We sell robot-building parts by catalogue to schools and small labs. Customers ask for a small motorised pan-tilt unit that stands on a robot's deck and aims a sensor or a small camera.

1. Quantity: 3,000 a year, supplied assembled.
2. Payload: 50 g on the front mounting face, with its centre of mass up to 10 mm ahead of that face. Boards up to 50 mm square must clear the deck in every position.
3. Motion: on a level deck, pan through 180° about an upright axis. Tilt through 180°, from level on one side, over the top, to level on the other.
4. Speed: a half turn on either axis in 0.5 s or less, with the payload on.
5. Size and mass: no more than 95 mm high when it points straight up, and no more than 80 g without payload.
6. Payload fixing: our sensor boards bolt on with M4 screws on a 16 mm circle. Customers want to turn them in 45° steps.
7. Deck fixing: our decks have M4 holes on an 8 mm grid. Spare M4 holes on that grid, where there is room, let customers add parts of their own.
8. Connection: each axis plugs into a servo port on our controller, a three-pin header of 2.54 mm pitch with ground, supply and pulse. The supply is 5 V, with 2 A for both ports together. Pulses come at 50 Hz, and 1.5 ms means the middle position.
9. Repair: a teacher must be able to replace a worn drive with hand tools, without cutting or breaking anything.
10. Teaching: pupils should be able to see how the drives, pivots and frame connect.
11. Environment: dry classrooms, 10 to 35 °C.

# The design

**What the tilt drive has to hold**

Gravity loads the tilt axis most when the head looks level, which is at both ends of its travel. I expect the mounting face about 50 mm from that axis. The payload then asks 0.05 kg × 9.81 × 0.06 m = 0.029 N m. The moving frame will weigh about 40 g, centred some 25 mm out, which adds 0.010 N m. The sum is 0.04 N m.

A 9 g hobby servo stalls at 0.15 N m, and I allow a third of that, 0.05 N m, as a steady load. It runs at 600°/s, has the right plug and takes the controller's pulses directly. Two of them stalled draw 1.4 A. The pan axis is upright and carries no gravity torque, so the same servo serves there.

**Fitting two servos under 95 mm**

The obvious layout stands the pan servo on the deck and puts the tilt frame above it. From the servo's bottom to the top of its horn is 30.7 mm. A 2 mm carrier, 12.4 mm for the sweep of the frame's tail and 50 mm of reach bring that to 95.1 mm, before any running gap.

So I turn the pan servo over. Its output points down to a fixed bracket, and its body sits in a cradle inside the tilting yoke, where the space is otherwise empty. The two axes cross. The horn's face lies 17.45 mm below the tilt axis, the bracket is 24 mm deep and the reach is 50 mm, which makes 91.5 mm. The bracket's depth comes from the payload. With the head level, a 50 mm board turned 45° reaches 35.4 mm below the tilt axis, and 17.45 + 24 − 35.4 leaves 6 mm under its corners. On a bracket 16 mm deep they would foul the deck by 2 mm.

The reach follows from the cradle. Its far corners swing 22.2 mm from the tilt axis, and the front bracket's legs stop at 24 mm. The legs are 26 mm long, which puts the face at 50 mm.

**Two tilt pivots, one pan pivot**

The yoke could hang on the tilt horn alone. The servo's acetal spline has a 4.4 mm root and a 1.6 mm bore, so its section modulus is about 8.2 mm³. At 65 MPa it yields at 0.53 N m, which is a sideways push of about 11 N on the front face. That is little for a classroom. I add an idler opposite the horn, a flanged 4 × 8 × 3 mm ball bearing. With the pivots about 25 mm apart, a 10 N push becomes 20 N across each one instead of a bending moment on the spline.

The pan axis gets no such help. A second pan bearing would need a frame reaching up around the cradle, where the yoke swings. The head therefore rides on the pan spline, and that weak spot stays open.

**Clear plates, and what acrylic will not stand**

The plates are clear acrylic, so that the drives and pivots can be seen. They hold about 14 cm³. In aluminium of the same thickness they would add 14 × (2.70 − 1.19) = 21 g to a 73 g unit and break the 80 g limit. At 3,000 a year laser cutting needs no tooling, and the few holes that locate something are drilled or reamed afterwards.

Acrylic cracks at threads, wedged joints and solvents. Every plate is therefore clamped between screw and nut, with nothing tapped or glued. Nylon patches lock the pivot and cheek screws, because locking adhesive attacks the sheet. Sheet thickness can stray by 7%, about 0.4 mm on 5.5 mm, so the bearing's flange floats 0.4 mm off its plate and the outer ring slides in its seat.

The cradle plate is a closed frame, 23.6 × 34 × 5.5 mm, with the pan servo in its window. On one side an M4 screw clamps the bearing's inner ring to a 2.25 mm wall, against a square nut in a slot. On the other, a 2.3 mm cheek, fixed to the tilt horn, is bolted to the cradle's edge by two M2 screws 23 mm apart. At stall each screw takes 0.15 / 0.023 = 6.5 N. The pivot hole and the cheek screws' holes are made in one jig, which keeps idler and horn in line.

**Brackets with holes close to the corner**

The front bracket is a 28 × 26 mm channel, 24 mm wide with 2 mm walls. Eight M4 holes on a 16 mm circle give the 45° steps. Each leg has nine holes on the 8 mm grid: the middle row takes the yoke screws and the front row stays free for the customer.

The front row's edge lies 1.95 mm from the inside of the face. In bent sheet those holes would be drawn out of round, so I saw both brackets from 6063 extrusions and drill them. They are anodised.

The rear bracket has an 18 mm flange for the pan horn and a 10 mm foot with three M4 holes in a row at 8 mm pitch. The foot stops 4 mm short of the pan axis, so a driver reaches the horn's centre screw past it. The foot's middle hole gives the way to the arm screw.

That arm screw sits 8 mm out and carries the pan torque: 0.15 / 0.008 = 19 N at stall. A 2.3 mm hub plate surrounds the horn with 0.1 mm of play and backs the screw up. As the head pans, the servo's gear dome sweeps over the plate's bolts, 1.9 mm above the plate's face. An M4 button head, 2.2 mm high, would strike. A 1.2 mm wafer head clears by 0.7 mm.

**Range and centring**

The horns fit their 20-tooth splines in 18° steps, so one can sit up to 9° off centre. The usual pulses then dip the head up to 9° below level at one end of the tilt. There the corners of a 50 mm board turned 45° reach 50 × sin 9° + 35.4 × cos 9° = 42.8 mm below the tilt axis, which stands 41.45 mm above the deck, so they foul it by 1.3 mm. The servos' own stops allow 210°, which is 15° beyond each end of the 180° range. The controller can trim the error away if its pulses reach 0.1 ms beyond the usual 0.5 to 2.5 ms. That would leave 1.5 ms off the middle, so both servos, spares included, must come set by their maker with a spline tooth in line with the case at 1.5 ms. How closely he can hold that, and at what price, has to be settled.

**Leads**

The pan lead is pressed into a 1.1 mm slot in the cradle's edge, which grips its 1.2 mm wires and keeps pulls off the solder joints. It runs towards the base between the side plates and turns outward beyond their sweep. The tilt lead leaves outside the yoke and has no clip. Each lead takes a turn through a ferrite sleeve and ends in a three-way plug. The loose length below is the slack for both joints.

**Putting it together**

Both servos are centred by a 1.5 ms pulse first.

- The tilt servo goes into its side plate. The cheek, with the horn and one of its two cradle screws already in it, is pushed onto the spline.
- The idler is stacked on its upturned screw: spacer, bearing, shim, cradle plate, nut. The nut is held by its proud flats while the screw is driven. Then the pan servo goes in.
- Cradle and cheek are bolted together, that first screw being turned through a notch in the servo plate.
- The bearing plate slides over the idler, and the front bracket closes the yoke.
- The rear bracket, horn and hub plate go on as one piece, drawn home by the centre screw.

Repair is the same order reversed, with drivers, a hexagon key and small spanners.

**Check against the brief**

1. Quantity: not shown yet. The processes suit 3,000 a year, but the time to assemble each unit has to be worked out.
2. Payload: the load is met, with 0.04 N m at both level ends against 0.05 N m steady. With the head level, a 50 mm board clears the deck in every step, by 6 mm at the least. Until the servos come with their tooth set, clearance is missed for a board turned 45°, whose corners can foul the deck by 1.3 mm when the head dips 9° below level. It is also missed if the pulses stop, as told below.
3. Motion: each axis turns through 180°, but with the usual pulses and no set tooth, level is missed by up to 9° at one end of the tilt.
4. Speed: to be tested. At rated speed a half turn takes 0.3 s, and the payload's inertia will lengthen it.
5. Size and mass: height met, 91.5 mm against 95. The listed parts come to about 73 g without the leads' wires, which must be weighed against the 7 g left.
6. Payload fixing: met.
7. Deck fixing: met, with spare grid holes in the front bracket's legs.
8. Connection: met for plug and supply, 1.4 A with both servos stalled. The middle at 1.5 ms is missed by up to 9° until the servos come with their tooth set.
9. Repair: met. I specify spare servos with ferrite and plug fitted, since the plug is too wide for the ferrite's bore. Nothing is glued.
10. Teaching: met by the clear plates.
11. Environment: met for dry rooms. From 10 to 35 °C acrylic grows 0.02 mm more than aluminium over the 16 mm between screws, whose holes have 0.5 mm of play. Long-term creep of the clamped acrylic is to be tested.

These weak points are still to be settled. With the head upright, the front face is 63 mm from the pan spline, which yields at about 0.53 / 0.063 = 8 N of sideways push. I have to ask the buyer what push it must stand: beyond 8 N the pan servo needs a metal output shaft. The acrylic is only 1.2 mm wide between each servo window and its drilled tab holes, and 0.7 mm thick beside the pivot hole, so screws must be tightened gently: 0.1 N m for the pivot screw and 0.03 N m for the M2 screws, above any patch's running torque. The tilt lead has no strain relief and needs a clip on the yoke. There is no brake, so the head is held only while pulses arrive. Without them it can sink to the servo's stop, 15° past level even with the tooth set, where a board turned 45° fouls the deck by 50 × sin 15° + 35.4 × cos 15° − 41.45 = 5.7 mm. A stop at level must be added.

**An off-centre head**

The model that follows still lists servos with no set tooth position. This holds up its release, because points 2, 3 and 8 of the brief are missed without that setting.

design.py (build123d, millimetres) builds the pieces and their assembly, and ends with product, the parts list, where each made piece names the folder of its shop programs. Its other words: bodies: what moves as one, the first standing still; joints: a tree, each at 0 in the pose drawn; couples: gears, screws, belts and cables; cables: drawn only; order: each copy with the way it comes from, and how far; show: about six seconds of the product at work; stands: false if it is held, hung or bolted down; mounted: what a wall, door or bench holds; carries: the load of its use; yearly: how many are made in a year; spec: the ratings, loads, sizes and flows of such a product; drives: what moves each axis; tools: tool points with their payload. Part 1 of 2:

FILE: design.py
"""Mini pan-tilt unit: two 9 g servos in a frame of clear acrylic plates, with a blue anodised bracket at each end."""

import math

from build123d import *


# The building system: M4 holes on an 8 mm grid
GRID = 8
MARGIN = 4  # from an edge to the first row of holes
WIDTH = 24  # brackets and thick plates
M4_HOLE = 4.1
WALL = 2
CORNER_R = 2
ROOT_R = 0.5  # inside corners of the extrusions

# Front bracket
SPAN = 28
LEG = 26
CENTRE_HOLE = 8
RING_HOLES = 8

# Rear bracket, a channel: its long flange takes the pan horn, and its short one is the foot, square to the pan axis.
# In use the unit stands on that foot with the pan axis upright, and the head sweeps 29 clear of the deck
REAR_DEPTH = 24  # keeps the corners of a 50 mm board, turned 45 degrees, 6 clear of the deck with the head level
REAR_WEB = GRID + MARGIN + WALL  # from the pan axis to the outside of the web, with room for the mounting nuts
FOOT_EDGE = GRID - MARGIN

# Acrylic plates. No joint is cut to a sheet's thickness, which may stray by 7%, and none is glued or tapped
THICK = 5.5
THIN = 2.3
PLATE_M4_HOLE = 4.5  # its play lets the bearing's seat be set in line with the tilt servo
M2_HOLE = 2.2
M2_CLOSE_HOLE = 2.05  # drilled; it locates its screw
CUT_PLAY = 0.2  # between a laser-cut edge and what it takes
LEAD_IN = 0.3  # chamfer at the mouth of a seat
WINDOW = (23.2, 12.5)  # for a 9 g micro servo's case
SIDE_L = 50
SIDE_TAIL = 10
SIDE_NOSE_R = 3
TAB_LUG = 3.5  # from the near tab screw to the end of the lug that closes its hole
TAB_LUG_R = 5
DRIVER_WAY = 3  # notch through which a driver reaches the lower cheek screw
CRADLE_H = 34
PIVOT_HOLE = 4.03  # reamed in one jig with the cheek screws' holes, so that it centres the pivot screw on the horn
LEAD_SLOT = (1.1, 4.4)  # width and depth; it grips the pan servo's lead, which stands in it on edge
LEAD_SLOT_X = -8.5  # from the pan axis
CHEEK_W = 13
CHEEK_L = 30
CHEEK_TOP = 19  # above the tilt axis
CHEEK_R = (6, 3)  # lower and upper corners
CHEEK_SCREW_EDGE = 3.5  # from each end of the cheek to its screw
CHEEK_FLOOR = 1.5  # left under the screw heads, which lie in flat counterbores below the cheek's face
NUT_POCKET = 1.2  # depth of the pockets for the cheek nuts
NUT_POCKET_W = 4.15  # clear of an M2 nut's flats and inside its corners, so that it keeps the nut from turning
HORN_ROOM = 1.6  # depth of the recess for the tilt horn, behind the cheek
HUB_SEAT = 7.05  # drilled with the screws' holes, to centre the cheek on the tilt horn's hub
HUB_PLATE_H = 17
HUB_PLATE_TOP = 5.2  # above the pan axis
HORN_PLAY = 0.1  # all round the pan horn in the hub plate, with room for the nylon to swell

# Flanged ball bearing MF84ZZ, 4 x 8 x 3
BEARING_BORE = 4
BEARING_D = 8  # its seat is reamed H7, and the outer ring slides there
BEARING_W = 3
BEARING_FLANGE_D = 9.2
BEARING_FLANGE_T = 0.6
BEARING_FLOAT = 0.4  # between the flange and its plate: it takes up the scatter of the servo plate's thickness
BEARING_RACE = 5  # outside of the inner ring
BEARING_SHIELD = (7.4, 0.2)  # diameter, and depth under the rings' faces

# Fasteners
M4_BUTTON = dict(d=4, head_d=7.6, head_h=2.2, key=2.5)  # ISO 7380
M2_PAN = dict(d=2, head_d=4, head_h=1.6)  # ISO 7045
M4_NUT = dict(d=4, flats=7, height=3.2)  # ISO 4032
M2_NUT = dict(d=2, flats=4, height=1.6)  # ISO 4032
M2_THIN_NUT = dict(d=2, flats=4, height=1)  # ISO 4035
SQUARE_NUT_W = 6.8
SQUARE_NUT_H = 3
YOKE_SCREW_L = 14
PIVOT_SCREW_L = 10
TAB_SCREW_L = 10
PIVOT_SPACER = dict(bore=4.05, outside=6, thickness=1.5)  # keeps the screw's head off the outer ring and its tip off the servo
SHIM = dict(bore=4.1, outside=7, thickness=0.5)  # spreads the inner ring's load over the cradle plate's edge
HUB_SCREW = dict(d=4, head_d=8, head_h=1.2, length=8)  # a wafer head, which passes over the pan servo's gear dome
CHEEK_SCREW = dict(d=2, head_d=4, head_h=0.6, length=5)  # a wafer head
PAN_ARM_SCREW = dict(d=1.7, head_d=3, head_h=1, length=4)
TILT_ARM_SCREW = dict(d=1.7, head_d=3, head_h=0.6, length=3)  # a wafer head
ARM_SCREW_HOLE = 1.75
CHEEK_SCREW_SEAT = 4.2  # counterbore
ARM_SCREW_SEAT = 3.2  # counterbore
TILT_CENTRE_SCREW = dict(d=2, head_d=3.6, head_h=1, length=5)
PAN_CENTRE_SCREW = dict(d=2, head_d=3.6, head_h=1.6, length=8, washer_d=5.5)

# 9 g micro servo. Its own axes: z is the output, z = 0 the underside of the tabs, +x the end where the lead leaves
CASE_L = 23
CASE_W = 12.2
CASE_R = 0.6
CASE_EDGE_R = 0.3
SEAM_BEVEL = 0.1
CASE_WALL = 0.85
CASE_MID = (CASE_W - CASE_L) / 2
CASE_TOP = 6.5
CASE_SEAM = -10.7
CASE_BOTTOM = -16
COVER_RIB = (0.5, 0.8)  # width and height of the crossed ribs in the cover's floor
TAB_SPAN = 32.3
TAB_T = 2.5
TAB_PITCH = 27.8
TAB_SLIT = 1.1
COLLAR_D = 11.6
COLLAR_TOP = 10.5
DOME_D = 5.8  # over the last pinion, as high as the collar
POST_PITCH = (20.3, 9.5)
POST_D = 2.2
CASE_SCREW = dict(d=1, head_d=1.9, head_h=0.6, length=19)
CASE_SCREW_PILOT = 0.8
DECK_T = 1
SPLINE_D = 4.8
SPLINE_ROOT_D = 4.4
SPLINE_TEETH = 20
SPLINE_TOP = 13.1
SPLINE_PILOT = 1.6
SPLINE_PILOT_DEPTH = 4.9
FIT = 0.15  # small gaps and bevels of bought parts
END_PLAY = 0.05  # between the gears
RUN_PLAY = 0.05  # on the diameter of each plain bearing
TRAVEL = 180
STOP_TRAVEL = 210
STOP_LUG = 20  # degrees
STOP_RADII = (3.5, 4.2)  # where lug and stop overlap
SHOULDER_D = 6.4  # thrust shoulder of the output gear
GEAR_HUB_D = 2.1

# Gear train, 261:1. Each mesh: module, pinion teeth, wheel teeth, and the heights of the wheel's two faces
MESHES = [(0.2, 9, 47, 0.2, 1.3), (0.25, 10, 38, 1.6, 2.8), (0.3, 8, 32, 3.1, 4.9), (0.4, 7, 23, 5.4, 8.6)]
PRESSURE_ANGLE = 20
SHIFT = 0.35  # plus on the pinions, minus on the wheels
ADDENDUM = 0.85
DEDENDUM = 1.1
BACKLASH = 0.1  # modules
CENTRES = [module * (pinion + wheel) / 2 for module, pinion, wheel, *_ in MESHES]
PIN_X = -CENTRES[-1]
MOTOR_X = PIN_X - CENTRES[0]
PIN_D = 1.2
PIN_Z = (-2, 9.2)
MOTOR_D = 10
MOTOR_FLATS = 8
MOTOR_L = 12
MOTOR_SHAFT = 1
MOTOR_NOSE = 3.6
ARMATURE_D = 6
ARMATURE_L = 7
ARMATURE_SLOT = 0.8
AIR_GAP = 0.3
MOTOR_TAG = 3.5  # from the motor's axis to each solder tag
POT_D = 9
POT_H = 4
POT_CUP_D = 7.3
WIPER_D = 6.7
POT_SHAFT = 1.3
POT_SHAFT_TOP = 7.6
POT_FLAT = 0.4  # from the axis
POT_TAG = (-3, 2.2)  # the tags' place along the case, and their pitch
TAG = 1  # size of a solder tag
BOARD_X = (-6.6, 5)
BOARD_W = 10
BOARD_T = 0.8
CHIP = (3.9, 4.9, 1.5)  # SOP-8
CHIP_LEG = (1, 0.4, 0.5)
CHIP_PITCH = 1.27
CHIP_X = -1.2

# Horns
HUB_D = 7
HUB_GAP = 0.3  # above the servo's collar
HORN_FLOOR = 0.6
HORN_RECESS = (4.2, 1)
ARM_T = 1.5
ARM_ROOT_W = 5.4
ARM_TIP_W = 3.8
ARM_HOLE = 1.2
ARM_FIRST_HOLE = 6
ARM_PITCH = 2
HORN_REACH = 10
ARM_SCREW_AT = HORN_REACH - ARM_PITCH  # in the arm's last hole
HORN_TOP = SPLINE_TOP + HORN_FLOOR + HORN_RECESS[1]

# Leads
WIRE_D = 1.2
WIRE_PITCH = 1.25
INNER_WIRE_D = 0.5
FERRITE_D = 7.8
FERRITE_BORE = 4.5
FERRITE_L = 12.7
SHRINK_T = 0.4
PLUG = (8.4, 4.8, 12.8)  # three-way 2510 housing
PLUG_PITCH = 2.54
PLUG_CAVITY = (1.9, 3.2)
PLUG_FRONT = 1
PLUG_MOUTH = 1.3
PLUG_RIB = 0.7
PLUG_RAMP = (0.5, 3, 4)  # height, and from the mouth to its crest and its foot
CONTACT_L = 8
CONTACT_T = 0.3

# Layout: x = 0 is the middle of the yoke, y = 0 its front face
PAN_POSE = -7  # the pan servo's output, from its middle position
PAN_X = -1
AXIS_Z = REAR_WEB * math.cos(math.radians(PAN_POSE)) - WIDTH / 2 * math.sin(math.radians(PAN_POSE))
YOKE_SCREW_Y = LEG - MARGIN - GRID
AXIS_Y = YOKE_SCREW_Y - MARGIN + SIDE_L - SIDE_TAIL
YOKE_OUT = SPAN / 2 + THICK
TILT_SERVO_X = YOKE_OUT + TAB_T
CHEEK_X = TILT_SERVO_X - HORN_TOP + ARM_T  # inner face
CHEEK_SCREWS_AT = (CHEEK_TOP - CHEEK_L + CHEEK_SCREW_EDGE, CHEEK_TOP - CHEEK_SCREW_EDGE)  # below and above the tilt axis
CRADLE_MID = CRADLE_H / 2 - WIDTH / 2  # above the axes
BEARING_X = BEARING_FLOAT + BEARING_FLANGE_T - SPAN / 2  # face at the flange's end
CRADLE_X = BEARING_X + SHIM["thickness"]  # left edge of the cradle plate
NUT_X = PAN_X - WINDOW[1] / 2 - SQUARE_NUT_H  # where the square nut bears on the cradle plate
CHEEK_NUT_X = PAN_X + WINDOW[1] / 2 + NUT_POCKET  # where the cheek nuts do
TAB_HOLES = [CASE_MID - TAB_PITCH / 2, CASE_MID + TAB_PITCH / 2]
POSTS = [(CASE_MID + i * POST_PITCH[0] / 2, j * POST_PITCH[1] / 2) for i in (-1, 1) for j in (-1, 1)]
LEAD_Z = CASE_SEAM - WIRE_D / 2 - END_PLAY

# Where the leads lie, from servo to ferrite and from ferrite to plug: x, y, z and the degrees that the flat lead twists on the way there.
# The pan lead passes through its slot in the cradle plate and runs to the rear between the side plates, which sweep to y = 62 at most.
# It turns outward only behind that, and outside the circle of the rear bracket's corners.
PAN_LEAD_TO_SLOT = [(-2.5, 40.5, 5, 0), (-7, 41.5, 3.5, 0)]
PAN_LEAD_IN = [
    (-10, 57.5, 4, 0), (-11.5, 62.5, 2, 0), (-16, 65.5, 2, 0), (-21, 65, 2, 0), (-23, 61, 2, 0), (-23.5, 54, 2, 0), (-26, 48.5, 3.5, 30),
    (-30, 46.5, 5.5, 30), (-35, 46, 6, 10),
]
PAN_LEAD_OUT = [
    (-44, 24.5, 9.5, 20), (-41.5, 22.5, 6, -30), (-37, 29.5, 4, -40), (-31.5, 37, 4, -20), (-26, 39.5, 5.5, 0), (-23.5, 42, 5.5, -20),
    (-22.5, 46.5, 7, -30), (-24, 52, 6, -30), (-29.5, 52, 6, -30), (-25, 45.5, 11, -30), (-24.5, 41.5, 10.5, -40), (-26.5, 38.5, 8.5, -30),
    (-29.5, 36, 7, -30),
]
TILT_LEAD_IN = [
    (42, 61, 12.5, -30), (46.5, 58.5, 12, 0), (50.5, 55, 12, 0), (57, 55, 10.5, 0), (62.5, 52.5, 8.5, -10), (67.5, 53.5, 7, -20),
]
TILT_LEAD_OUT = [
    (75.5, 73, 5.5, 10), (69.5, 66, 8.5, 10), (62.5, 51, 13.5, 0), (62.5, 63, 4.5, -10), (56, 52, 9.5, -30), (53.5, 53.5, 14, 0),
    (55, 61.5, 11, 10), (57.5, 63, 4.5, 0), (53, 57.5, 6.5, 40), (50.5, 58.5, 11, 10), (51, 63, 11.5, 20), (57.5, 70, 5.5, 40),
    (64.5, 71, 5.5, 10), (69.5, 73.5, 5, 20), (69, 79, 4, 50), (64, 80.5, 4, 30),
]
PAN_LEAD_CARRIED = 4  # so many places move with the servo; the loose coils beyond them are the slack for both joints
TILT_LEAD_CARRIED = 1

UP = (Align.CENTER, Align.CENTER, Align.MIN)
DOWN = (Align.CENTER, Align.CENTER, Align.MAX)


# ---------------------------------------------------------------- outlines


def horn_outline(play=0):
    """Hub and tapered arm of a horn, the arm along +x; with play all round, the opening that takes it."""
    tip = HORN_REACH - ARM_TIP_W / 2
    root_half, tip_half = ARM_ROOT_W / 2 + play, ARM_TIP_W / 2 + play
    with BuildSketch(mode=Mode.PRIVATE) as outline:
        Circle(HUB_D / 2 + play)
        Polygon((0, -root_half), (tip, -tip_half), (tip, tip_half), (0, root_half), align=None)
        with Locations((tip, 0)):
            Circle(tip_half)
    return outline.sketch


def side_plate_outline():
    """The tilt axis is the origin, and +x points to the rear."""
    with BuildSketch(mode=Mode.PRIVATE) as outline:
        with Locations((SIDE_TAIL - SIDE_L / 2, 0)):
            Rectangle(SIDE_L, WIDTH)
        fillet(outline.vertices().group_by(Axis.X)[0], SIDE_NOSE_R)
        fillet(outline.vertices().group_by(Axis.X)[-1], SIDE_TAIL)
        with Locations((YOKE_SCREW_Y - AXIS_Y, 0)), GridLocations(0, GRID, 1, 3):
            Circle(PLATE_M4_HOLE / 2, mode=Mode.SUBTRACT)
    return outline.sketch


def servo_window():
    """Window for a 9 g micro servo's case; the output's axis is the origin, and +x the end where the lead leaves."""
    with BuildSketch(mode=Mode.PRIVATE) as outline:
        with Locations((CASE_MID, 0)):
            RectangleRounded(*WINDOW, CASE_R)
    return outline.sketch


def cradle_outline():
    """A closed frame. The pan axis is the origin, and +y is up."""
    left, seat, bottom = CRADLE_X - PAN_X, CHEEK_X - PAN_X, CRADLE_MID - CRADLE_H / 2
    with BuildSketch(mode=Mode.PRIVATE) as outline:
        with Locations((left, CRADLE_MID)):
            RectangleRounded(seat + THIN - left, CRADLE_H, CORNER_R, align=(Align.MIN, Align.CENTER))
        add(servo_window(), rotation=-90, mode=Mode.SUBTRACT)
        with Locations((0, -CASE_W / 2)):  # notch that lets the lead pass with the case, open to the lower tab hole
            Rectangle(3 * WIRE_PITCH + 2 * CUT_PLAY, 2 * (WIRE_D + CUT_PLAY), mode=Mode.SUBTRACT)
        SlotCenterPoint((0, -CASE_W / 2), (0, -TAB_HOLES[1]), M2_HOLE, mode=Mode.SUBTRACT)
        with Locations((seat, CHEEK_TOP + CUT_PLAY)):  # seat of the cheek
            Rectangle(2 * THIN, CRADLE_H, align=(Align.MIN, Align.MAX), mode=Mode.SUBTRACT)
        fillet(outline.vertices().group_by(Axis.Y)[0].sort_by(Axis.X)[-1], CORNER_R / 2)
        with Locations((seat, (HORN_REACH - HUB_D / 2) / 2)):  # recess for the tilt horn
            RectangleRounded(2 * HORN_ROOM, HORN_REACH + HUB_D / 2 + 2 * LEAD_IN, ROOT_R, mode=Mode.SUBTRACT)
        with Locations(*[(CHEEK_NUT_X - PAN_X, high) for high in CHEEK_SCREWS_AT]):  # pockets of the cheek nuts, open to the window
            Rectangle(NUT_POCKET + CASE_R, NUT_POCKET_W, align=(Align.MAX, Align.CENTER), mode=Mode.SUBTRACT)
        with Locations((NUT_X - PAN_X, 0)):  # slot of the square nut, open to the window
            RectangleRounded(2 * SQUARE_NUT_H, SQUARE_NUT_W + 2 * CUT_PLAY, CUT_PLAY, align=(Align.MIN, Align.CENTER), mode=Mode.SUBTRACT)
        with Locations((LEAD_SLOT_X, bottom)):  # slot of the lead, with a flared mouth
            SlotOverall(2 * LEAD_SLOT[1], LEAD_SLOT[0], rotation=90, mode=Mode.SUBTRACT)
            RegularPolygon(LEAD_SLOT[0] / 2 + LEAD_IN, 4, mode=Mode.SUBTRACT)
    return outline.sketch


def spline_outline():
    """The servo's 20-tooth output spline."""
    corners = [Vector((SPLINE_ROOT_D if k % 2 else SPLINE_D) / 2, 0).rotate(Axis.Z, 180 * k / SPLINE_TEETH) for k in range(2 * SPLINE_TEETH)]
    with BuildSketch(mode=Mode.PRIVATE) as outline:
        Polygon(*corners, align=None)
    return outline.sketch


def gear_outline(module, teeth, shift, first):
    """Involute teeth; first is the angle of one tooth's middle."""
    alpha = math.radians(PRESSURE_ANGLE)
    pitch = module * teeth / 2
    base, tip, root = pitch * math.cos(alpha), pitch + module * (ADDENDUM + shift), pitch - module * (DEDENDUM - shift)
    start = max(base, root)

    def flank(radius, side, middle):
        roll = math.acos(min(base / radius, 1))
        half = (math.pi / 2 + 2 * shift * math.tan(alpha) - BACKLASH / 2) / teeth + math.tan(alpha) - alpha - math.tan(roll) + roll
        return Vector(radius, 0).rotate(Axis.Z, middle + side * math.degrees(half))

    with BuildSketch(mode=Mode.PRIVATE) as outline:
        with BuildLine():
            for k in range(teeth):
                middle = first + 360 * k / teeth
                for side in (-1, 1):
                    ThreePointArc(*[flank(r, side, middle) for r in (start, (start + tip) / 2, tip)])
                Line(flank(tip, -1, middle), flank(tip, 1, middle))
                gap = [(r, 1, middle) for r in sorted({start, root}, reverse=True)] + [(r, -1, middle + 360 / teeth) for r in sorted({start, root})]
                Polyline(*[flank(*corner) for corner in gap])
        make_face()
    return outline.sketch


def sector(inner, outer, middle, width):
    """Part of a ring, width degrees wide."""
    with BuildSketch(mode=Mode.PRIVATE) as outline:
        with BuildLine():
            arcs = [CenterArc((0, 0), radius, middle - width / 2, width) for radius in (inner, outer)]
            for end in (0, 1):
                Line(arcs[0] @ end, arcs[1] @ end)
        make_face()
    return outline.sketch


def case_outline(hollow=False):
    """A servo shell's plan, or the room in it between the four screw posts."""
    with BuildSketch(mode=Mode.PRIVATE) as outline:
        with Locations((CASE_MID, 0)):
            RectangleRounded(CASE_L - 2 * CASE_WALL * hollow, CASE_W - 2 * CASE_WALL * hollow, CASE_R)
        if hollow:
            with Locations(*POSTS):
                Circle(POST_D / 2, mode=Mode.SUBTRACT)
    return outline.sketch


# ---------------------------------------------------------------- made pieces


def make_front_bracket():
    """Extruded channel along z; the front face lies on y = 0."""
    with BuildPart() as bracket:
        with BuildSketch() as section:
            Rectangle(SPAN, LEG, align=(Align.CENTER, Align.MIN))
            fillet(section.vertices().group_by(Axis.Y)[0], CORNER_R)
            with Locations((0, WALL + LEG / 2)):
                RectangleRounded(SPAN - 2 * WALL, LEG, ROOT_R, mode=Mode.SUBTRACT)
        extrude(amount=WIDTH / 2, both=True)
        fillet(bracket.edges().filter_by(Axis.X).group_by(Axis.Y)[-1], CORNER_R)
        with BuildSketch(Plane.XZ):
            Circle(CENTRE_HOLE / 2)
            with PolarLocations(GRID, RING_HOLES):
                Circle(M4_HOLE / 2)
        extrude(amount=-WALL, mode=Mode.SUBTRACT)
        with BuildSketch(Plane.YZ):
            with Locations((YOKE_SCREW_Y, 0)), GridLocations(GRID, GRID, 3, 3):
                Circle(M4_HOLE / 2)
        extrude(amount=SPAN / 2, both=True, mode=Mode.SUBTRACT)
    return bracket.part


def make_rear_bracket():
    """Extruded channel along z; the face that takes the horn lies on y = 0, with the pan axis through the origin and the web at +x."""
    with BuildPart() as bracket:
        with BuildSketch() as section:
            with Locations((-MARGIN, 0)):
                Rectangle(MARGIN + REAR_WEB, REAR_DEPTH, align=Align.MIN)
            fillet(section.vertices().group_by(Axis.X)[-1], CORNER_R)
            with Locations((REAR_WEB - WALL, REAR_DEPTH / 2)):
                RectangleRounded(2 * REAR_WEB, REAR_DEPTH - 2 * WALL, ROOT_R, align=(Align.MAX, Align.CENTER), mode=Mode.SUBTRACT)
            with Locations((FOOT_EDGE, REAR_DEPTH)):
                Rectangle(REAR_WEB, REAR_DEPTH / 2, align=Align.MAX, mode=Mode.SUBTRACT)
        extrude(amount=WIDTH / 2, both=True)
        fillet(bracket.edges().filter_by(Axis.Y).filter_by_position(Axis.X, 0, GRID), CORNER_R)  # corners of the foot
        with BuildSketch(Plane.XZ):
            with GridLocations(0, 2 * GRID, 1, 2):
                Circle(M4_HOLE / 2)
            Circle(M2_CLOSE_HOLE / 2)
            with Locations((ARM_SCREW_AT, 0)):
                Circle(ARM_SCREW_HOLE / 2)
        extrude(amount=-WALL, mode=Mode.SUBTRACT)
        with BuildSketch(Plane.XZ.offset(-REAR_DEPTH)):
            with Locations((GRID, 0)), GridLocations(0, GRID, 1, 3):
                Circle(M4_HOLE / 2)  # mounting holes on the 8 mm grid; the middle one lets a driver reach the arm screw
        extrude(amount=WALL, mode=Mode.SUBTRACT)
    return bracket.part


def make_servo_plate():
    """Plate A, the right side of the yoke: window and two closed tab holes for a 9 g micro servo. +y is up."""
    with BuildPart() as plate:
        with BuildSketch() as outline:
            add(side_plate_outline())
            with Locations((TAB_HOLES[1] + TAB_LUG - TAB_LUG_R, 0)):
                Circle(TAB_LUG_R)
            fillet(outline.vertices().filter_by_position(Axis.X, TAB_HOLES[1], SIDE_TAIL), TAB_LUG_R)
            add(servo_window(), mode=Mode.SUBTRACT)
            SlotCenterPoint((0, -CASE_W / 2), (0, CHEEK_SCREWS_AT[0]), DRIVER_WAY, mode=Mode.SUBTRACT)
        extrude(amount=THICK)
        with Locations(*[(along, 0, THICK) for along in TAB_HOLES]):
            Hole(M2_HOLE / 2)
    return plate.part


def make_bearing_plate():
    """Plate B, the left side of the yoke: the seat of the 4 x 8 x 3 bearing also hides the pivot screw's head."""
    with BuildPart() as plate:
        with BuildSketch():
            add(side_plate_outline())
        extrude(amount=THICK)
        with Locations((0, 0, THICK)):
            CounterSinkHole(BEARING_D / 2, BEARING_D / 2 + LEAD_IN, counter_sink_angle=90)
    return plate.part


def make_cradle_plate():
    """Plate C: the pan axis is z, the tilt axis is x at half the thickness, and +y is up."""
    with BuildPart() as plate:
        with BuildSketch():
            add(cradle_outline())
        extrude(amount=THICK)
        with Locations((0, -TAB_HOLES[0], THICK)):
            Hole(M2_HOLE / 2)
        with BuildSketch(Plane.YZ.offset(CRADLE_X - PAN_X)):  # the pivot screw's hole, through the wall that it clamps
            with Locations((0, THICK / 2)):
                Circle(PIVOT_HOLE / 2)
        extrude(amount=NUT_X - CRADLE_X, mode=Mode.SUBTRACT)
        with BuildSketch(Plane.YZ.offset(CHEEK_NUT_X - PAN_X)):  # the cheek screws' holes
            with Locations(*[(high, THICK / 2) for high in CHEEK_SCREWS_AT]):
                Circle(M2_CLOSE_HOLE / 2)
        extrude(amount=CHEEK_X - CHEEK_NUT_X, mode=Mode.SUBTRACT)
    return plate.part


def make_cheek():
    """Plate D, which joins the tilt horn to the cradle plate: the tilt axis is z, the outer face z = 0, and the horn's arm lies along +x."""
    with BuildPart() as cheek:
        with BuildSketch() as outline:
            with Locations((CHEEK_TOP, 0)):
                Rectangle(CHEEK_L, CHEEK_W, align=(Align.MAX, Align.CENTER))
            for end, radius in zip((0, -1), CHEEK_R):
                fillet(outline.vertices().group_by(Axis.X)[end], radius)
        extrude(amount=THIN)
        with Locations((0, 0, THIN)):
            CounterSinkHole(HUB_SEAT / 2, HUB_SEAT / 2 + LEAD_IN, counter_sink_angle=90)
        with Locations(*[Location((high, 0, 0), (180, 0, 0)) for high in CHEEK_SCREWS_AT]):
            CounterBoreHole(M2_CLOSE_HOLE / 2, CHEEK_SCREW_SEAT / 2, THIN - CHEEK_FLOOR)
        with Locations(Location((ARM_SCREW_AT, 0, 0), (180, 0, 0))):
            CounterBoreHole(ARM_SCREW_HOLE / 2, ARM_SCREW_SEAT / 2, THIN - CHEEK_FLOOR)
    return cheek.part


def make_hub_plate():
    """Plate E, which keys the pan horn to the rear bracket: the pan axis is z and the horn's arm lies along +x."""
    with BuildPart() as plate:
        with BuildSketch():
            with Locations((HUB_PLATE_H / 2 - HUB_PLATE_TOP, 0)):
                RectangleRounded(HUB_PLATE_H, WIDTH, MARGIN)
            with GridLocations(0, 2 * GRID, 1, 2):
                Circle(PLATE_M4_HOLE / 2, mode=Mode.SUBTRACT)
            add(horn_outline(HORN_PLAY), mode=Mode.SUBTRACT)  # the arm screw takes up the play
        extrude(amount=THIN)
    return plate.part


# ---------------------------------------------------------------- the bought servo


def make_servo_top_shell():
    ceiling = COLLAR_TOP - CASE_WALL
    with BuildPart() as shell:
        with BuildSketch():
            add(case_outline())
        extrude(amount=CASE_TOP)
        fillet(shell.edges().group_by(Axis.Z)[-1], CASE_EDGE_R)
        with BuildSketch():
            with Locations((CASE_MID, 0)):
                RectangleRounded(TAB_SPAN, CASE_W, CASE_R)
                with GridLocations(TAB_PITCH, 0, 2, 1):
                    Circle(M2_HOLE / 2, mode=Mode.SUBTRACT)
                with GridLocations(TAB_SPAN, 0, 2, 1):
                    Rectangle(TAB_SPAN - TAB_PITCH, TAB_SLIT, mode=Mode.SUBTRACT)
        extrude(amount=TAB_T)
        Cylinder(COLLAR_D / 2, COLLAR_TOP, align=UP)
        chamfer(shell.edges().group_by(Axis.Z)[-1], CASE_R)
        with Locations((PIN_X, 0)):
            Cylinder(DOME_D / 2, COLLAR_TOP, align=UP)
        with BuildSketch():
            add(case_outline(hollow=True))
        extrude(amount=CASE_TOP - CASE_WALL, mode=Mode.SUBTRACT)
        Cylinder(COLLAR_D / 2 - CASE_WALL, ceiling, align=UP, mode=Mode.SUBTRACT)
        with BuildSketch(Plane.XY.offset(ceiling)):  # end stop for the output gear's lug
            add(sector(STOP_RADII[0], COLLAR_D / 2 - CASE_WALL / 2, 180, 360 - STOP_TRAVEL - STOP_LUG))
        extrude(amount=-CASE_WALL)
        Cylinder((SPLINE_D + RUN_PLAY) / 2, COLLAR_TOP, align=UP, mode=Mode.SUBTRACT)
        with Locations((PIN_X, 0)):
            Cylinder(DOME_D / 2 - CASE_WALL, MESHES[-1][4] + END_PLAY, align=UP, mode=Mode.SUBTRACT)
            Cylinder(PIN_D / 2, PIN_Z[1], align=UP, mode=Mode.SUBTRACT)
        with Locations(*POSTS):
            Cylinder(CASE_SCREW_PILOT / 2, CASE_TOP - 2 * CASE_WALL, align=UP, mode=Mode.SUBTRACT)
    return shell.part


def make_servo_middle_shell():
    with BuildPart() as shell:
        with BuildSketch():
            add(case_outline())
        extrude(amount=CASE_SEAM)
        chamfer(shell.edges().group_by(Axis.Z)[0], SEAM_BEVEL)
        with BuildSketch(Plane.XY.offset(-DECK_T)):
            add(case_outline(hollow=True))
        extrude(amount=CASE_SEAM, mode=Mode.SUBTRACT)
        with BuildSketch(Plane.XY.offset(-DECK_T)):  # pockets of the motor and the potentiometer
            add(case_outline(hollow=True))
            Circle(POT_D / 2, mode=Mode.SUBTRACT)
            with Locations((MOTOR_X, 0)):
                Rectangle(MOTOR_FLATS, MOTOR_D, mode=Mode.SUBTRACT)
        extrude(amount=-POT_H / 2)
        with Locations((MOTOR_X, 0)):
            Hole(MOTOR_NOSE / 2, DECK_T)
        with Locations((PIN_X, 0)):
            Hole(PIN_D / 2, -PIN_Z[0])
        Hole((POT_SHAFT + RUN_PLAY) / 2, DECK_T)
        with Locations(*POSTS):
            Hole(CASE_SCREW["d"] / 2 + RUN_PLAY)
    return shell.part


def make_servo_cover():
    with BuildPart() as cover:
        with BuildSketch(Plane.XY.offset(CASE_SEAM)):
            add(case_outline())
        extrude(amount=CASE_BOTTOM - CASE_SEAM)
        chamfer(cover.edges().group_by(Axis.Z)[-1], SEAM_BEVEL)
        fillet(cover.edges().group_by(Axis.Z)[0], CASE_EDGE_R)
        with BuildSketch(Plane.XY.offset(CASE_SEAM)):
            add(case_outline(hollow=True))
        extrude(amount=CASE_BOTTOM - CASE_SEAM + CASE_WALL, mode=Mode.SUBTRACT)
        with BuildSketch(Plane.XY.offset(CASE_BOTTOM + CASE_WALL)):  # crossed ribs under the output's end
            for turn in (-45, 45):
                Rectangle(CASE_W, COVER_RIB[0], rotation=turn)
        extrude(amount=COVER_RIB[1])
        with Locations((CHIP_X, 0, CASE_BOTTOM + CASE_WALL)), GridLocations(0, CASE_W - 2 * CASE_WALL, 1, 2):  # ribs under the board
            Box(CASE_WALL, CASE_WALL * 1.5, CASE_SEAM - CASE_BOTTOM - CASE_WALL, align=UP)
        with Locations((CASE_W / 2, 0, CASE_SEAM)):  # the lead's way out
            Box(3 * CASE_WALL, 3 * WIRE_PITCH + LEAD_IN, WIRE_D + LEAD_IN, align=DOWN, mode=Mode.SUBTRACT)
        with Locations(*[Location((x, y, CASE_BOTTOM), (180, 0, 0)) for x, y in POSTS]):
            CounterBoreHole(CASE_SCREW["d"] / 2 + RUN_PLAY, CASE_SCREW["head_d"] / 2 + RUN_PLAY, CASE_SCREW["head_h"])
    return cover.part


def make_servo_motor():
    """Can, magnets and brush cap; z = 0 is the face on the deck."""
    with BuildPart() as motor:
        with BuildSketch():
            Circle(MOTOR_D / 2)
            Rectangle(MOTOR_FLATS, MOTOR_D, mode=Mode.INTERSECT)
        extrude(amount=-MOTOR_L)
        Cylinder(MOTOR_NOSE / 2, DECK_T, align=UP)
        with Locations((0, 0, -MOTOR_L)), GridLocations(0, 2 * MOTOR_TAG, 1, 2):
            Box(TAG, TAG, TAG, align=DOWN)
        with Locations((0, 0, -MOTOR_L / 2)):
            Cylinder(ARMATURE_D / 2 + AIR_GAP, ARMATURE_L + 2 * END_PLAY, mode=Mode.SUBTRACT)
        Hole((MOTOR_SHAFT + RUN_PLAY) / 2)
    return motor.part


def make_servo_rotor():
    """Three-pole armature, shaft and pinion."""
    module, teeth, _, _, wheel_top = MESHES[0]
    pinion = gear_outline(module, teeth, SHIFT, 0)
    with BuildPart() as rotor:
        with BuildSketch(Plane.XY.offset(-MOTOR_L / 2)):
            Circle(ARMATURE_D / 2)
            with PolarLocations(ARMATURE_D / 2, 3):
                Rectangle(ARMATURE_D / 2, ARMATURE_SLOT, mode=Mode.SUBTRACT)
        extrude(amount=ARMATURE_L / 2, both=True)
        with Locations((0, 0, -MOTOR_L)):
            Cylinder(MOTOR_SHAFT / 2, MOTOR_L + DECK_T + wheel_top, align=UP)
        with BuildSketch(Plane.XY.offset(DECK_T + 2 * END_PLAY)):
            add(pinion)
        extrude(amount=wheel_top)
    return rotor.part


def compound_gear(stage, bore, foot, top, toward_driver, toward_driven):
    """The wheel of one mesh with the pinion of the next, which ends at top; a hub from foot to the wheel carries them."""
    module, _, teeth, low, high = MESHES[stage]
    wheel = gear_outline(module, teeth, -SHIFT, toward_driver + 180 / teeth)
    pinion = gear_outline(*MESHES[stage + 1][:2], SHIFT, toward_driven)
    with BuildPart() as gear:
        with BuildSketch(Plane.XY.offset(low)):
            add(wheel)
        extrude(amount=high - low)
        with BuildSketch(Plane.XY.offset(high)):
            add(pinion)
        extrude(amount=top - high)
        if foot < low:
            with Locations((0, 0, foot)):
                Cylinder(GEAR_HUB_D / 2, low - foot, align=UP)
        Hole((bore + RUN_PLAY) / 2)
    return gear.part


def make_servo_first_gear():
    return compound_gear(0, PIN_D, END_PLAY, MESHES[2][3] - END_PLAY, 180, 0)


def make_servo_second_gear():
    return compound_gear(1, POT_SHAFT, END_PLAY, MESHES[3][3] - END_PLAY, 180, 180)


def make_servo_third_gear():
    return compound_gear(2, PIN_D, MESHES[2][3], MESHES[3][4], 0, 0)


def make_servo_output_gear():
    module, _, teeth, low, high = MESHES[-1]
    wheel, spline = gear_outline(module, teeth, -SHIFT, 180 + 180 / teeth), spline_outline()
    shoulder = COLLAR_TOP - CASE_WALL - END_PLAY
    with BuildPart() as gear:
        with BuildSketch(Plane.XY.offset(low)):
            add(wheel)
        extrude(amount=high - low)
        with BuildSketch(Plane.XY.offset(high)):  # thrust shoulder and stop lug
            Circle(SHOULDER_D / 2)
            add(sector(SPLINE_D / 2, STOP_RADII[1], 0, STOP_LUG))
        extrude(amount=shoulder - high)
        with Locations((0, 0, shoulder)):
            Cylinder(SPLINE_D / 2, COLLAR_TOP - shoulder, align=UP)
        with BuildSketch(Plane.XY.offset(COLLAR_TOP)):
            add(spline)
        extrude(amount=SPLINE_TOP - COLLAR_TOP)
        with Locations((0, 0, SPLINE_TOP)):
            Hole(SPLINE_PILOT / 2, SPLINE_PILOT_DEPTH)
        with BuildSketch(Plane.XY.offset(low)):  # socket with a flat, for the potentiometer's shaft
            Circle(POT_SHAFT / 2)
            with Locations((POT_FLAT + POT_SHAFT / 2, 0)):
                Rectangle(POT_SHAFT, POT_SHAFT, mode=Mode.SUBTRACT)
        extrude(amount=POT_SHAFT_TOP - low, mode=Mode.SUBTRACT)
    return gear.part


def make_servo_gear_pin():
    with BuildPart() as pin:
        with Locations((0, 0, PIN_Z[0])):
            Cylinder(PIN_D / 2, PIN_Z[1] - PIN_Z[0], align=UP)
        chamfer(pin.edges().filter_by(GeomType.CIRCLE), 2 * END_PLAY)
    return pin.part


def make_servo_potentiometer():
    """5 kilohm carbon track in its cup; z = 0 is the face on the deck."""
    with BuildPart() as pot:
        Cylinder(POT_D / 2, POT_H, align=DOWN)
        Hole(POT_CUP_D / 2, POT_H / 2)
        Hole((POT_SHAFT + RUN_PLAY) / 2)
        with Locations((POT_TAG[0], 0, -POT_H)), GridLocations(0, POT_TAG[1], 1, 3):
            Box(TAG, TAG, TAG, align=DOWN)
    return pot.part


def make_servo_wiper():
    """The potentiometer's shaft with its wiper disc; it is also the second gear's axle."""
    with BuildPart() as wiper:
        with Locations((0, 0, -DECK_T - POT_H)):
            Cylinder(POT_SHAFT / 2, DECK_T + POT_H + POT_SHAFT_TOP, align=UP)
        with Locations((0, 0, -DECK_T - END_PLAY)):
            Cylinder(WIPER_D / 2, POT_H / 2 - 2 * END_PLAY, align=DOWN)
        with Locations((POT_FLAT + POT_SHAFT / 2, 0, MESHES[-1][3])):
            Box(POT_SHAFT, POT_SHAFT, POT_SHAFT_TOP, align=UP, mode=Mode.SUBTRACT)
    return wiper.part


def make_servo_board():
    with BuildPart() as board:
        with BuildSketch():
            with Locations((sum(BOARD_X) / 2, 0)):
                Rectangle(BOARD_X[1] - BOARD_X[0], BOARD_W)
            with Locations(*POSTS[2:]):
                Circle(POST_D / 2 + FIT, mode=Mode.SUBTRACT)
        extrude(amount=BOARD_T)
    return board.part


def make_servo_chip():
    """Position controller with its H-bridge, SOP-8."""
    with BuildPart() as chip:
        Box(*CHIP, align=DOWN)
        with GridLocations(CHIP[0] + CHIP_LEG[0], CHIP_PITCH, 2, 4):
            Box(*CHIP_LEG, align=DOWN)
    return chip.part


def horn():
    """Single-arm horn for the 20-tooth spline, at its height on the servo."""
    outline, spline = horn_outline(), spline_outline()
    with BuildPart() as part:
        with BuildSketch(Plane.XY.offset(HORN_TOP)):
            add(outline)
            with Locations(*[(radius, 0) for radius in range(ARM_FIRST_HOLE, HORN_REACH, ARM_PITCH)]):
                Circle(ARM_HOLE / 2, mode=Mode.SUBTRACT)
        extrude(amount=-ARM_T)
        with Locations((0, 0, HORN_TOP)):
            Cylinder(HUB_D / 2, HORN_TOP - COLLAR_TOP - HUB_GAP, align=DOWN)
        chamfer(part.edges().group_by(Axis.Z)[0], LEAD_IN)
        with Locations((0, 0, HORN_TOP)):
            CounterBoreHole(M2_HOLE / 2, HORN_RECESS[0] / 2, HORN_RECESS[1])
        with BuildSketch(Plane.XY.offset(SPLINE_TOP)):
            add(spline)
        extrude(amount=COLLAR_TOP - SPLINE_TOP, mode=Mode.SUBTRACT)
        with Locations((0, 0, COLLAR_TOP + HUB_GAP)):
            Cone(SPLINE_D / 2 + LEAD_IN, SPLINE_ROOT_D / 2 - FIT, 2 * LEAD_IN, align=UP, mode=Mode.SUBTRACT)
    return part.part


def make_tilt_horn():
    return horn()


def make_pan_horn():
    return horn()


# ---------------------------------------------------------------- other bought parts


def make_bearing_inner_ring():
    """z = 0 is the face at the flange's end."""
    with BuildPart() as ring:
        Cylinder(BEARING_RACE / 2, BEARING_W, align=DOWN)
        Hole(BEARING_BORE / 2)
    return ring.part


def make_bearing_outer_ring():
    with BuildPart() as ring:
        Cylinder(BEARING_D / 2, BEARING_W, align=DOWN)
        chamfer(ring.edges().group_by(Axis.Z)[0], FIT)
        Cylinder(BEARING_FLANGE_D / 2, BEARING_FLANGE_T, align=DOWN)
        with Locations((0, 0, 0), (0, 0, -BEARING_W)):
            Cylinder(BEARING_SHIELD[0] / 2, 2 * BEARING_SHIELD[1], mode=Mode.SUBTRACT)
        Hole((BEARING_RACE + RUN_PLAY) / 2)
    return ring.part


def washer(bore, outside, thickness):
    with BuildPart() as part:
        with BuildSketch():
            Circle(outside / 2)
            Circle(bore / 2, mode=Mode.SUBTRACT)
        extrude(amount=thickness)
    return part.part


def screw(d, head_d, head_h, length, key=0, washer_d=0):
    """A button head with a hexagon socket of size key, or a pan head with a cross recess."""
    rim, crown = (0.15 * head_h, 0.2 * head_d) if key else (0.45 * head_h, 0.3 * head_d)
    with BuildPart() as part:
        with BuildSketch(Plane.XZ):
            with BuildLine():
                Polyline((crown, head_h), (0, head_h), (0, -length), (0.39 * d, -length), (d / 2, 0.12 * d - length), (d / 2, 0), (head_d / 2, 0), (head_d / 2, rim))
                RadiusArc((head_d / 2, rim), (crown, head_h), -(0.6 if key else 0.35) * head_d)
            make_face()
        revolve(axis=Axis.Z)
        if washer_d:
            Cylinder(washer_d / 2, head_h / 4, align=UP)
        with BuildSketch(Plane.XY.offset(head_h)):
            if key:
                RegularPolygon(key / 2, 6, major_radius=False)
            else:
                for turn in (0, 90):
                    Rectangle(0.55 * head_d, 0.13 * head_d, rotation=turn)
        extrude(amount=-0.6 * head_h, mode=Mode.SUBTRACT)
    return part.part


def nut(d, flats, height, sides=6):
    corner = flats / 2 / math.cos(math.pi / sides)
    bevel = (corner - flats / 2) * math.tan(math.radians(30))
    with BuildPart() as part:
        with BuildSketch(Plane.XZ):
            low = [(flats / 2, 0), (corner, bevel)] if sides == 6 else [(corner, 0)]
            Polygon((d / 2, 0), *low, (corner, height - bevel), (flats / 2, height), (d / 2, height), align=None)
        revolve(axis=Axis.Z)
        with BuildSketch():
            RegularPolygon(corner, sides, rotation=0 if sides == 6 else 45)
        extrude(amount=height, mode=Mode.INTERSECT)
    return part.part


def make_yoke_screw():
    return screw(**M4_BUTTON, length=YOKE_SCREW_L)


def make_pivot_screw():
    return screw(**M4_BUTTON, length=PIVOT_SCREW_L)


def make_hub_screw():
    return screw(**HUB_SCREW)


def make_cheek_screw():
    return screw(**CHEEK_SCREW)


def make_pivot_spacer():
    return washer(**PIVOT_SPACER)


def make_shim():
    return washer(**SHIM)


def make_tab_screw():
    return screw(**M2_PAN, length=TAB_SCREW_L)


def make_pan_arm_screw():
    return screw(**PAN_ARM_SCREW)


def make_tilt_arm_screw():
    return screw(**TILT_ARM_SCREW)


def make_tilt_centre_screw():
    return screw(**TILT_CENTRE_SCREW)


def make_pan_centre_screw():
    return screw(**PAN_CENTRE_SCREW)


def make_servo_case_screw():
    return screw(**CASE_SCREW)


def make_nut():
    return nut(**M4_NUT)


def make_tab_nut():
    return nut(**M2_NUT)


def make_cheek_nut():
    return nut(**M2_THIN_NUT)


def make_square_nut():
    return nut(M4_NUT["d"], SQUARE_NUT_W, SQUARE_NUT_H, sides=4)


def make_ferrite():
    with BuildPart() as sleeve:
        Cylinder(FERRITE_D / 2 + SHRINK_T, FERRITE_L)
        fillet(sleeve.edges().filter_by(GeomType.CIRCLE), 2 * SHRINK_T)
        Hole(FERRITE_BORE / 2)
    return sleeve.part


def make_plug():
    """Three-way 2510 housing, 2.54 pitch; its mouth lies on z = 0 and the wires leave toward -z."""
    width, thick, length = PLUG
    with BuildPart() as plug:
        Box(*PLUG, align=DOWN)
        chamfer(plug.edges().group_by(Axis.Z)[-1], LEAD_IN)
        with Locations((0, thick / 2, -LEAD_IN)), GridLocations(width - PLUG_RIB, 0, 2, 1):  # keying ribs
            Box(PLUG_RIB, 2 * PLUG_RIB, length / 2, align=DOWN)
        with BuildSketch(Plane.YZ):  # locking ramp
            Polygon((thick / 2, -LEAD_IN), (thick / 2, -PLUG_RAMP[2]), (thick / 2 + PLUG_RAMP[0], -PLUG_RAMP[1]), align=None)
        extrude(amount=PLUG_PITCH, both=True)
        with Locations((0, 0, -PLUG_FRONT)), GridLocations(PLUG_PITCH, 0, 3, 1):
            Box(*PLUG_CAVITY, length, align=DOWN, mode=Mode.SUBTRACT)
        with Locations((0, PLUG_FRONT / 2)), GridLocations(PLUG_PITCH, 0, 3, 1):  # mouths for the header's pins
            Box(PLUG_MOUTH, PLUG_MOUTH, PLUG_FRONT, align=DOWN, mode=Mode.SUBTRACT)
    return plug.part


def make_plug_contact():
    """Crimp contact with its spring leaf."""
    width, depth = PLUG_CAVITY
    with BuildPart() as contact:
        with Locations((0, -depth / 2)):
            Box(width, CONTACT_T, CONTACT_L, align=(Align.CENTER, Align.MIN, Align.MAX))
        with BuildSketch(Plane.YZ):
            Polygon((-depth / 2, 0), (-depth / 2, -CONTACT_L / 2), (PLUG_FRONT / 2, -CONTACT_L / 4), align=None)
        extrude(amount=width / 2 - CONTACT_T, both=True)
        with Locations((0, (WIRE_D - depth) / 4, -CONTACT_L)):  # crimp barrel
            Box(width, (depth + WIRE_D) / 2, CONTACT_L / 4, align=UP)
    return contact.part


# ---------------------------------------------------------------- places


def square_to(along, across):
    return (across - along * across.dot(along)).normalized()


def place(origin, z_dir, x_dir):
    return Location(Plane(origin=origin, x_dir=square_to(Vector(z_dir).normalized(), Vector(x_dir)), z_dir=z_dir))


RIGHT, LEFT, REAR, FRONT, ABOVE, BELOW = (1, 0, 0), (-1, 0, 0), (0, 1, 0), (0, -1, 0), (0, 0, 1), (0, 0, -1)
FLIP = Rot(180, 0, 0)
TILT_SERVO = place((TILT_SERVO_X, AXIS_Y, AXIS_Z), LEFT, REAR)
PAN_SERVO = place((PAN_X, AXIS_Y + THICK / 2, AXIS_Z), REAR, BELOW)
TILT_HORN = TILT_SERVO * Rot(0, 0, -90)
PAN_HORN = PAN_SERVO * Rot(0, 0, PAN_POSE)
SERVOS = [(PAN_SERVO, PAN_POSE), (TILT_SERVO, 0)]  # each with the angle of its output
YOKE_BOLTS = [place((side * YOKE_OUT, YOKE_SCREW_Y, AXIS_Z + high), (side, 0, 0), REAR) for side in (1, -1) for high in (GRID, -GRID)]
HUB_BOLTS = [PAN_HORN * Pos(0, side * GRID, HORN_TOP - THIN) * FLIP for side in (1, -1)]
TAB_BOLTS = [servo * Pos(along, 0, high) for servo, high in ((PAN_SERVO, TAB_T), (TILT_SERVO, TAB_T + THICK)) for along in TAB_HOLES]
CHEEK_FACE = TILT_HORN * Pos(0, 0, HORN_TOP - ARM_T - THIN)  # its outer face
CHEEK_HEADS = CHEEK_FACE * Pos(0, 0, THIN - CHEEK_FLOOR) * FLIP  # the floor of its counterbores
LEAD_GRIP = place((PAN_X + LEAD_SLOT_X, AXIS_Y, AXIS_Z + CRADLE_MID - CRADLE_H / 2 + LEAD_SLOT[1] - WIRE_PITCH - WIRE_D / 2), REAR, ABOVE)
PIVOT = place((BEARING_X, AXIS_Y, AXIS_Z), RIGHT, REAR)
FERRITES = [place((-40, 37.5, 8.5), (-4.5, -12, 2.5), (10, -3, -8)), place((73.5, 61.5, 7.5), (7, 11, 0), (-9, 6, 7))]
PLUGS = [place((-35.5, 21, 16), (-3, -9, 8), (-1, -6, -8)), place((52.5, 76.5, 20), (-4.5, 9, 7), (10, 3, 4))]


def turns(mesh):
    """Turns of that mesh's pinion for one turn of the output."""
    return math.prod(-wheel / pinion for _, pinion, wheel, *_ in MESHES[mesh:])

if __name__ == "__main__":
    top_shell, middle_shell, cover, case_screw = make_servo_top_shell(), make_servo_middle_shell(), make_servo_cover(), make_servo_case_screw()
    motor, rotor, gear_pin, output_gear = make_servo_motor(), make_servo_rotor(), make_servo_gear_pin(), make_servo_output_gear()
    first_gear, second_gear, third_gear = make_servo_first_gear(), make_servo_second_gear(), make_servo_third_gear()
    potentiometer, wiper, board, chip = make_servo_potentiometer(), make_servo_wiper(), make_servo_board(), make_servo_chip()
    yoke_screw, hub_screw, tab_screw, cheek_screw, cheek_nut = make_yoke_screw(), make_hub_screw(), make_tab_screw(), make_cheek_screw(), make_cheek_nut()
    m4_nut, tab_nut, ferrite, plug, contact = make_nut(), make_tab_nut(), make_ferrite(), make_plug(), make_plug_contact()
    assembly = Compound(children=[
        PAN_HORN * Pos(0, 0, HORN_TOP) * Rot(90, 0, 0) * make_rear_bracket(),  # Rear bracket-1
        PAN_HORN * Pos(0, 0, HORN_TOP - THIN) * make_hub_plate(),  # Hub plate-1
        PAN_HORN * make_pan_horn(),  # Pan horn-1
        PAN_HORN * Pos(0, 0, HORN_TOP + WALL) * make_pan_centre_screw(),  # Pan centre screw-1
        PAN_HORN * Pos(ARM_SCREW_AT, 0, HORN_TOP + WALL) * make_pan_arm_screw(),  # Pan arm screw-1
        *[bolt * hub_screw for bolt in HUB_BOLTS],  # Hub screw
        place((PAN_X, AXIS_Y + THICK / 2, AXIS_Z), FRONT, RIGHT) * make_cradle_plate(),  # Cradle plate-1
        CHEEK_FACE * make_cheek(),  # Cheek-1
        TILT_HORN * make_tilt_horn(),  # Tilt horn-1
        TILT_HORN * Pos(0, 0, SPLINE_TOP + HORN_FLOOR) * make_tilt_centre_screw(),  # Tilt centre screw-1
        CHEEK_HEADS * Pos(ARM_SCREW_AT, 0) * make_tilt_arm_screw(),  # Tilt arm screw-1
        *[CHEEK_HEADS * Pos(high, 0) * cheek_screw for high in CHEEK_SCREWS_AT],  # Cheek screw
        *[place((CHEEK_NUT_X, AXIS_Y, AXIS_Z + high), LEFT, REAR) * cheek_nut for high in CHEEK_SCREWS_AT],  # Cheek nut
        PIVOT * Pos(0, 0, NUT_X - BEARING_X) * make_square_nut(),  # Square nut-1
        PIVOT * make_shim(),  # Shim-1
        PIVOT * make_bearing_inner_ring(),  # Bearing inner ring-1
        PIVOT * make_bearing_outer_ring(),  # Bearing outer ring-1
        PIVOT * Pos(0, 0, -BEARING_W) * FLIP * make_pivot_spacer(),  # Pivot spacer-1
        PIVOT * Pos(0, 0, -BEARING_W - PIVOT_SPACER["thickness"]) * FLIP * make_pivot_screw(),  # Pivot screw-1
        place((SPAN / 2, AXIS_Y, AXIS_Z), RIGHT, REAR) * make_servo_plate(),  # Servo plate-1
        place((-YOKE_OUT, AXIS_Y, AXIS_Z), RIGHT, REAR) * make_bearing_plate(),  # Bearing plate-1
        Pos(0, 0, AXIS_Z) * make_front_bracket(),  # Front bracket-1
        *[bolt * yoke_screw for bolt in YOKE_BOLTS],  # Yoke screw
        *[bolt * Pos(0, 0, -THICK - WALL) * FLIP * m4_nut for bolt in YOKE_BOLTS],  # Nut
        *[bolt * Pos(0, 0, -THIN - WALL) * FLIP * m4_nut for bolt in HUB_BOLTS],  # Nut
        *[bolt * tab_screw for bolt in TAB_BOLTS],  # Tab screw
        *[bolt * Pos(0, 0, -TAB_T - THICK) * FLIP * tab_nut for bolt in TAB_BOLTS],  # Tab nut
        *[servo * top_shell for servo, _ in SERVOS],  # Servo top shell
        *[servo * middle_shell for servo, _ in SERVOS],  # Servo middle shell
        *[servo * cover for servo, _ in SERVOS],  # Servo cover
        *[servo * Pos(x, y, CASE_BOTTOM + CASE_SCREW["head_h"]) * FLIP * case_screw for servo, _ in SERVOS for x, y in POSTS],  # Servo case screw
        *[servo * Pos(MOTOR_X, 0, -DECK_T) * motor for servo, _ in SERVOS],  # Servo motor
        *[servo * Pos(MOTOR_X, 0, -DECK_T) * Rot(0, 0, angle * turns(0)) * rotor for servo, angle in SERVOS],  # Servo rotor
        *[servo * Pos(PIN_X, 0) * gear_pin for servo, _ in SERVOS],  # Servo gear pin
        *[servo * Pos(PIN_X, 0) * Rot(0, 0, angle * turns(1)) * first_gear for servo, angle in SERVOS],  # Servo first gear
        *[servo * Rot(0, 0, angle * turns(2)) * second_gear for servo, angle in SERVOS],  # Servo second gear
        *[servo * Pos(PIN_X, 0) * Rot(0, 0, angle * turns(3)) * third_gear for servo, angle in SERVOS],  # Servo third gear
        *[servo * Rot(0, 0, angle) * output_gear for servo, angle in SERVOS],  # Servo output gear
        *[servo * Rot(0, 0, angle) * wiper for servo, angle in SERVOS],  # Servo wiper
        *[servo * Pos(0, 0, -DECK_T) * potentiometer for servo, _ in SERVOS],  # Servo potentiometer
        *[servo * Pos(0, 0, CASE_SEAM) * board for servo, _ in SERVOS],  # Servo board
        *[servo * Pos(CHIP_X, 0, CASE_SEAM) * chip for servo, _ in SERVOS],  # Servo chip
        *[spot * ferrite for spot in FERRITES],  # Ferrite
        *[spot * plug for spot in PLUGS],  # Plug
        *[spot * Pos(way * PLUG_PITCH, 0, -PLUG_FRONT) * contact for spot in PLUGS for way in (-1, 0, 1)],  # Plug contact
    ])


# ---------------------------------------------------------------- product


def copies(name, *numbers):
    return [f"{name}-{number}" for number in numbers]


def point(where, x=0, y=0, z=0):
    return list((where * Pos(x, y, z)).position)


def way(where, x=0, y=0, z=0):
    return list((where * Pos(x, y, z)).position - where.position)


def male(d, pitch, length):
    """A screw's thread; the pitch is negative if it cuts its own."""
    return [{"male": True, "d": d, "pitch": pitch, "from": [0, 0, 0], "to": [0, 0, -length]}]


def steel_screw(name, grams, pitch, sizes):
    return {"bought": name, "material": "steel", "finish": "zinc steel", "grams": grams, "threads": male(sizes["d"], pitch, sizes["length"])}


def servo_part(material, finish, grams):
    return {"bought": "hobby servo micro 9 g, plastic spur gearbox, 4.8 to 6 V, 0.7 A, 0.15 N m", "material": material, "finish": finish, "grams": grams}


def servo_case(n):
    """What stands still in servo n."""
    return [f"Servo {name}-{n}" for name in ("top shell", "middle shell", "cover", "motor", "gear pin", "potentiometer", "board", "chip")] + copies("Servo case screw", *range(4 * n - 3, 4 * n + 1))


def servo_output(n):
    return [f"Servo output gear-{n}", f"Servo wiper-{n}"]


def whole_servo(n):
    return servo_case(n) + servo_output(n) + [f"Servo {name}-{n}" for name, _ in TRAIN]


def station(body, where, at, along, across):
    """A place on a flat lead: its body, its middle, its direction, and the step from one wire to the next."""
    return body, Vector(point(where, *at)), Vector(way(where, *along)), Vector(way(where, *across))


def free_run(start, rows, end, carried=0):
    """The stations where a lead lies loose between two that hold it; so many of the first go along with its start."""
    spots = [start[1], *[Vector(row[:3]) for row in rows], end[1]]
    stations, across = [], start[3]
    for last, here, ahead, row in zip(spots, spots[1:], spots[2:], rows):
        along = ((ahead - here).normalized() + (here - last).normalized()).normalized()
        across = square_to(along, across).rotate(Axis((0, 0, 0), along), row[3])
        stations.append((start[0] if len(stations) < carried else "base", here, along, across * WIRE_PITCH))
    return stations


def lead(body, servo, to_ferrite, carried, ferrite, to_plug, plug, to_slot=()):
    """Ground, supply and pulse wires: from the servo's board, through the cradle's slot if they take it, twice through the ferrite, to the plug's contacts."""
    inside, outside, end = WIRE_D / 2 + END_PLAY, FERRITE_D / 2 + SHRINK_T + WIRE_D / 2 + FIT, FERRITE_L / 2
    middle, bulge = (inside + outside) / 2, end + (outside - inside) / 2
    turn = [(-inside, -end, 0, 1), (-inside, end, 0, 1), (middle, bulge, 1, 0), (outside, end - WIRE_D, 0, -1), (outside, WIRE_D - end, 0, -1), (middle, -bulge, -1, 0), (inside, WIRE_D - end, 0, 1), (inside, end, 0, 1)]
    root = [station(body, servo, (x, 0, LEAD_Z), RIGHT, (0, WIRE_PITCH, 0)) for x in (BOARD_X[1] - 2 * TAG, CASE_W / 2 + LEAD_IN)]
    if to_slot:
        slot = [station(body, LEAD_GRIP, (0, 0, z), ABOVE, (WIRE_PITCH, 0, 0)) for z in (-THICK / 2, THICK / 2)]
        root += free_run(root[-1], to_slot, slot[0], len(to_slot)) + slot
    loop = [station("base", ferrite, (0, y, z), (0, dy, dz), (-WIRE_PITCH, 0, 0)) for y, z, dy, dz in turn]
    crimp = [station("base", plug, (0, 0, z), ABOVE, (PLUG_PITCH, 0, 0)) for z in (-PLUG[2] - WIRE_D / 2, -PLUG_FRONT - CONTACT_L)]
    stations = root + free_run(root[-1], to_ferrite, loop[0], carried) + loop + free_run(loop[-1], to_plug, crimp[0]) + crimp
    return [{"d": WIRE_D, "finish": f"{colour} plastic", "through": [[on, list(at + step * k), list(along)] for on, at, along, step in stations]}
            for k, colour in zip((-1, 0, 1), ("black", "#e0202c", "white"))]


def inner_wires(body, servo):
    """Two wires from the board to the motor's tags, and three to the potentiometer's."""
    tag_z = -DECK_T - MOTOR_L - TAG / 2
    wires = [[((BOARD_X[0] + 2 * TAG, y, CASE_SEAM), BELOW), ((BOARD_X[0] - TAG, y, tag_z), LEFT), ((MOTOR_X + TAG / 2, y, tag_z), LEFT)] for y in (-MOTOR_TAG, MOTOR_TAG)]
    wires += [[((POT_TAG[0] + TAG, k * POT_TAG[1], CASE_SEAM + BOARD_T), ABOVE), ((POT_TAG[0], k * POT_TAG[1], -DECK_T - POT_H - TAG), ABOVE)] for k in (-1, 0, 1)]
    return [{"d": INNER_WIRE_D, "finish": "red plastic", "through": [[body, point(servo, *at), way(servo, *along)] for at, along in wire]} for wire in wires]


TRAIN = [("rotor", MOTOR_X), ("first gear", PIN_X), ("second gear", 0), ("third gear", PIN_X)]
AXES = [(1, "pan", "cradle", PAN_SERVO), (2, "tilt", "yoke", TILT_SERVO)]  # servo, joint, the body that carries its case, place
CROSSING = [PAN_X, AXIS_Y, AXIS_Z]
BLUE = "#2b9df0 anodised aluminium"
TINTED = "#1c2a9e translucent plastic"
BEARING = "flanged ball bearing MF84ZZ, 4 x 8 x 3"
CONNECTOR = "2510 crimp plug, 3 ways, 2.54 pitch, 3 A"

product = {
    "name": "Mini pan-tilt unit",
    "yearly": 3000,
    "pieces": {
        "Front bracket": {"folder": "front_bracket", "material": "aluminium 6063-T6", "finish": BLUE},
        "Rear bracket": {"folder": "rear_bracket", "material": "aluminium 6063-T6", "finish": BLUE},
        "Servo plate": {"folder": "servo_plate", "material": "acrylic", "finish": "clear"},
        "Bearing plate": {"folder": "bearing_plate", "material": "acrylic", "finish": "clear"},
        "Cradle plate": {"folder": "cradle_plate", "material": "acrylic", "finish": "clear"},
        "Cheek": {"folder": "cheek", "material": "acrylic", "finish": "clear"},
        "Hub plate": {"folder": "hub_plate", "material": "acrylic", "finish": "clear"},
        "Servo top shell": servo_part("PC", TINTED, 1.1),
        "Servo middle shell": servo_part("PC", TINTED, 1.2),
        "Servo cover": servo_part("PC", TINTED, 0.6),
        "Servo case screw": {**servo_part("steel", "steel", 0.1), "threads": male(CASE_SCREW["d"], -0.25, CASE_SCREW["length"])},
        "Servo motor": servo_part("steel", "steel", 2.6),
        "Servo rotor": servo_part("copper", "copper", 1.1),
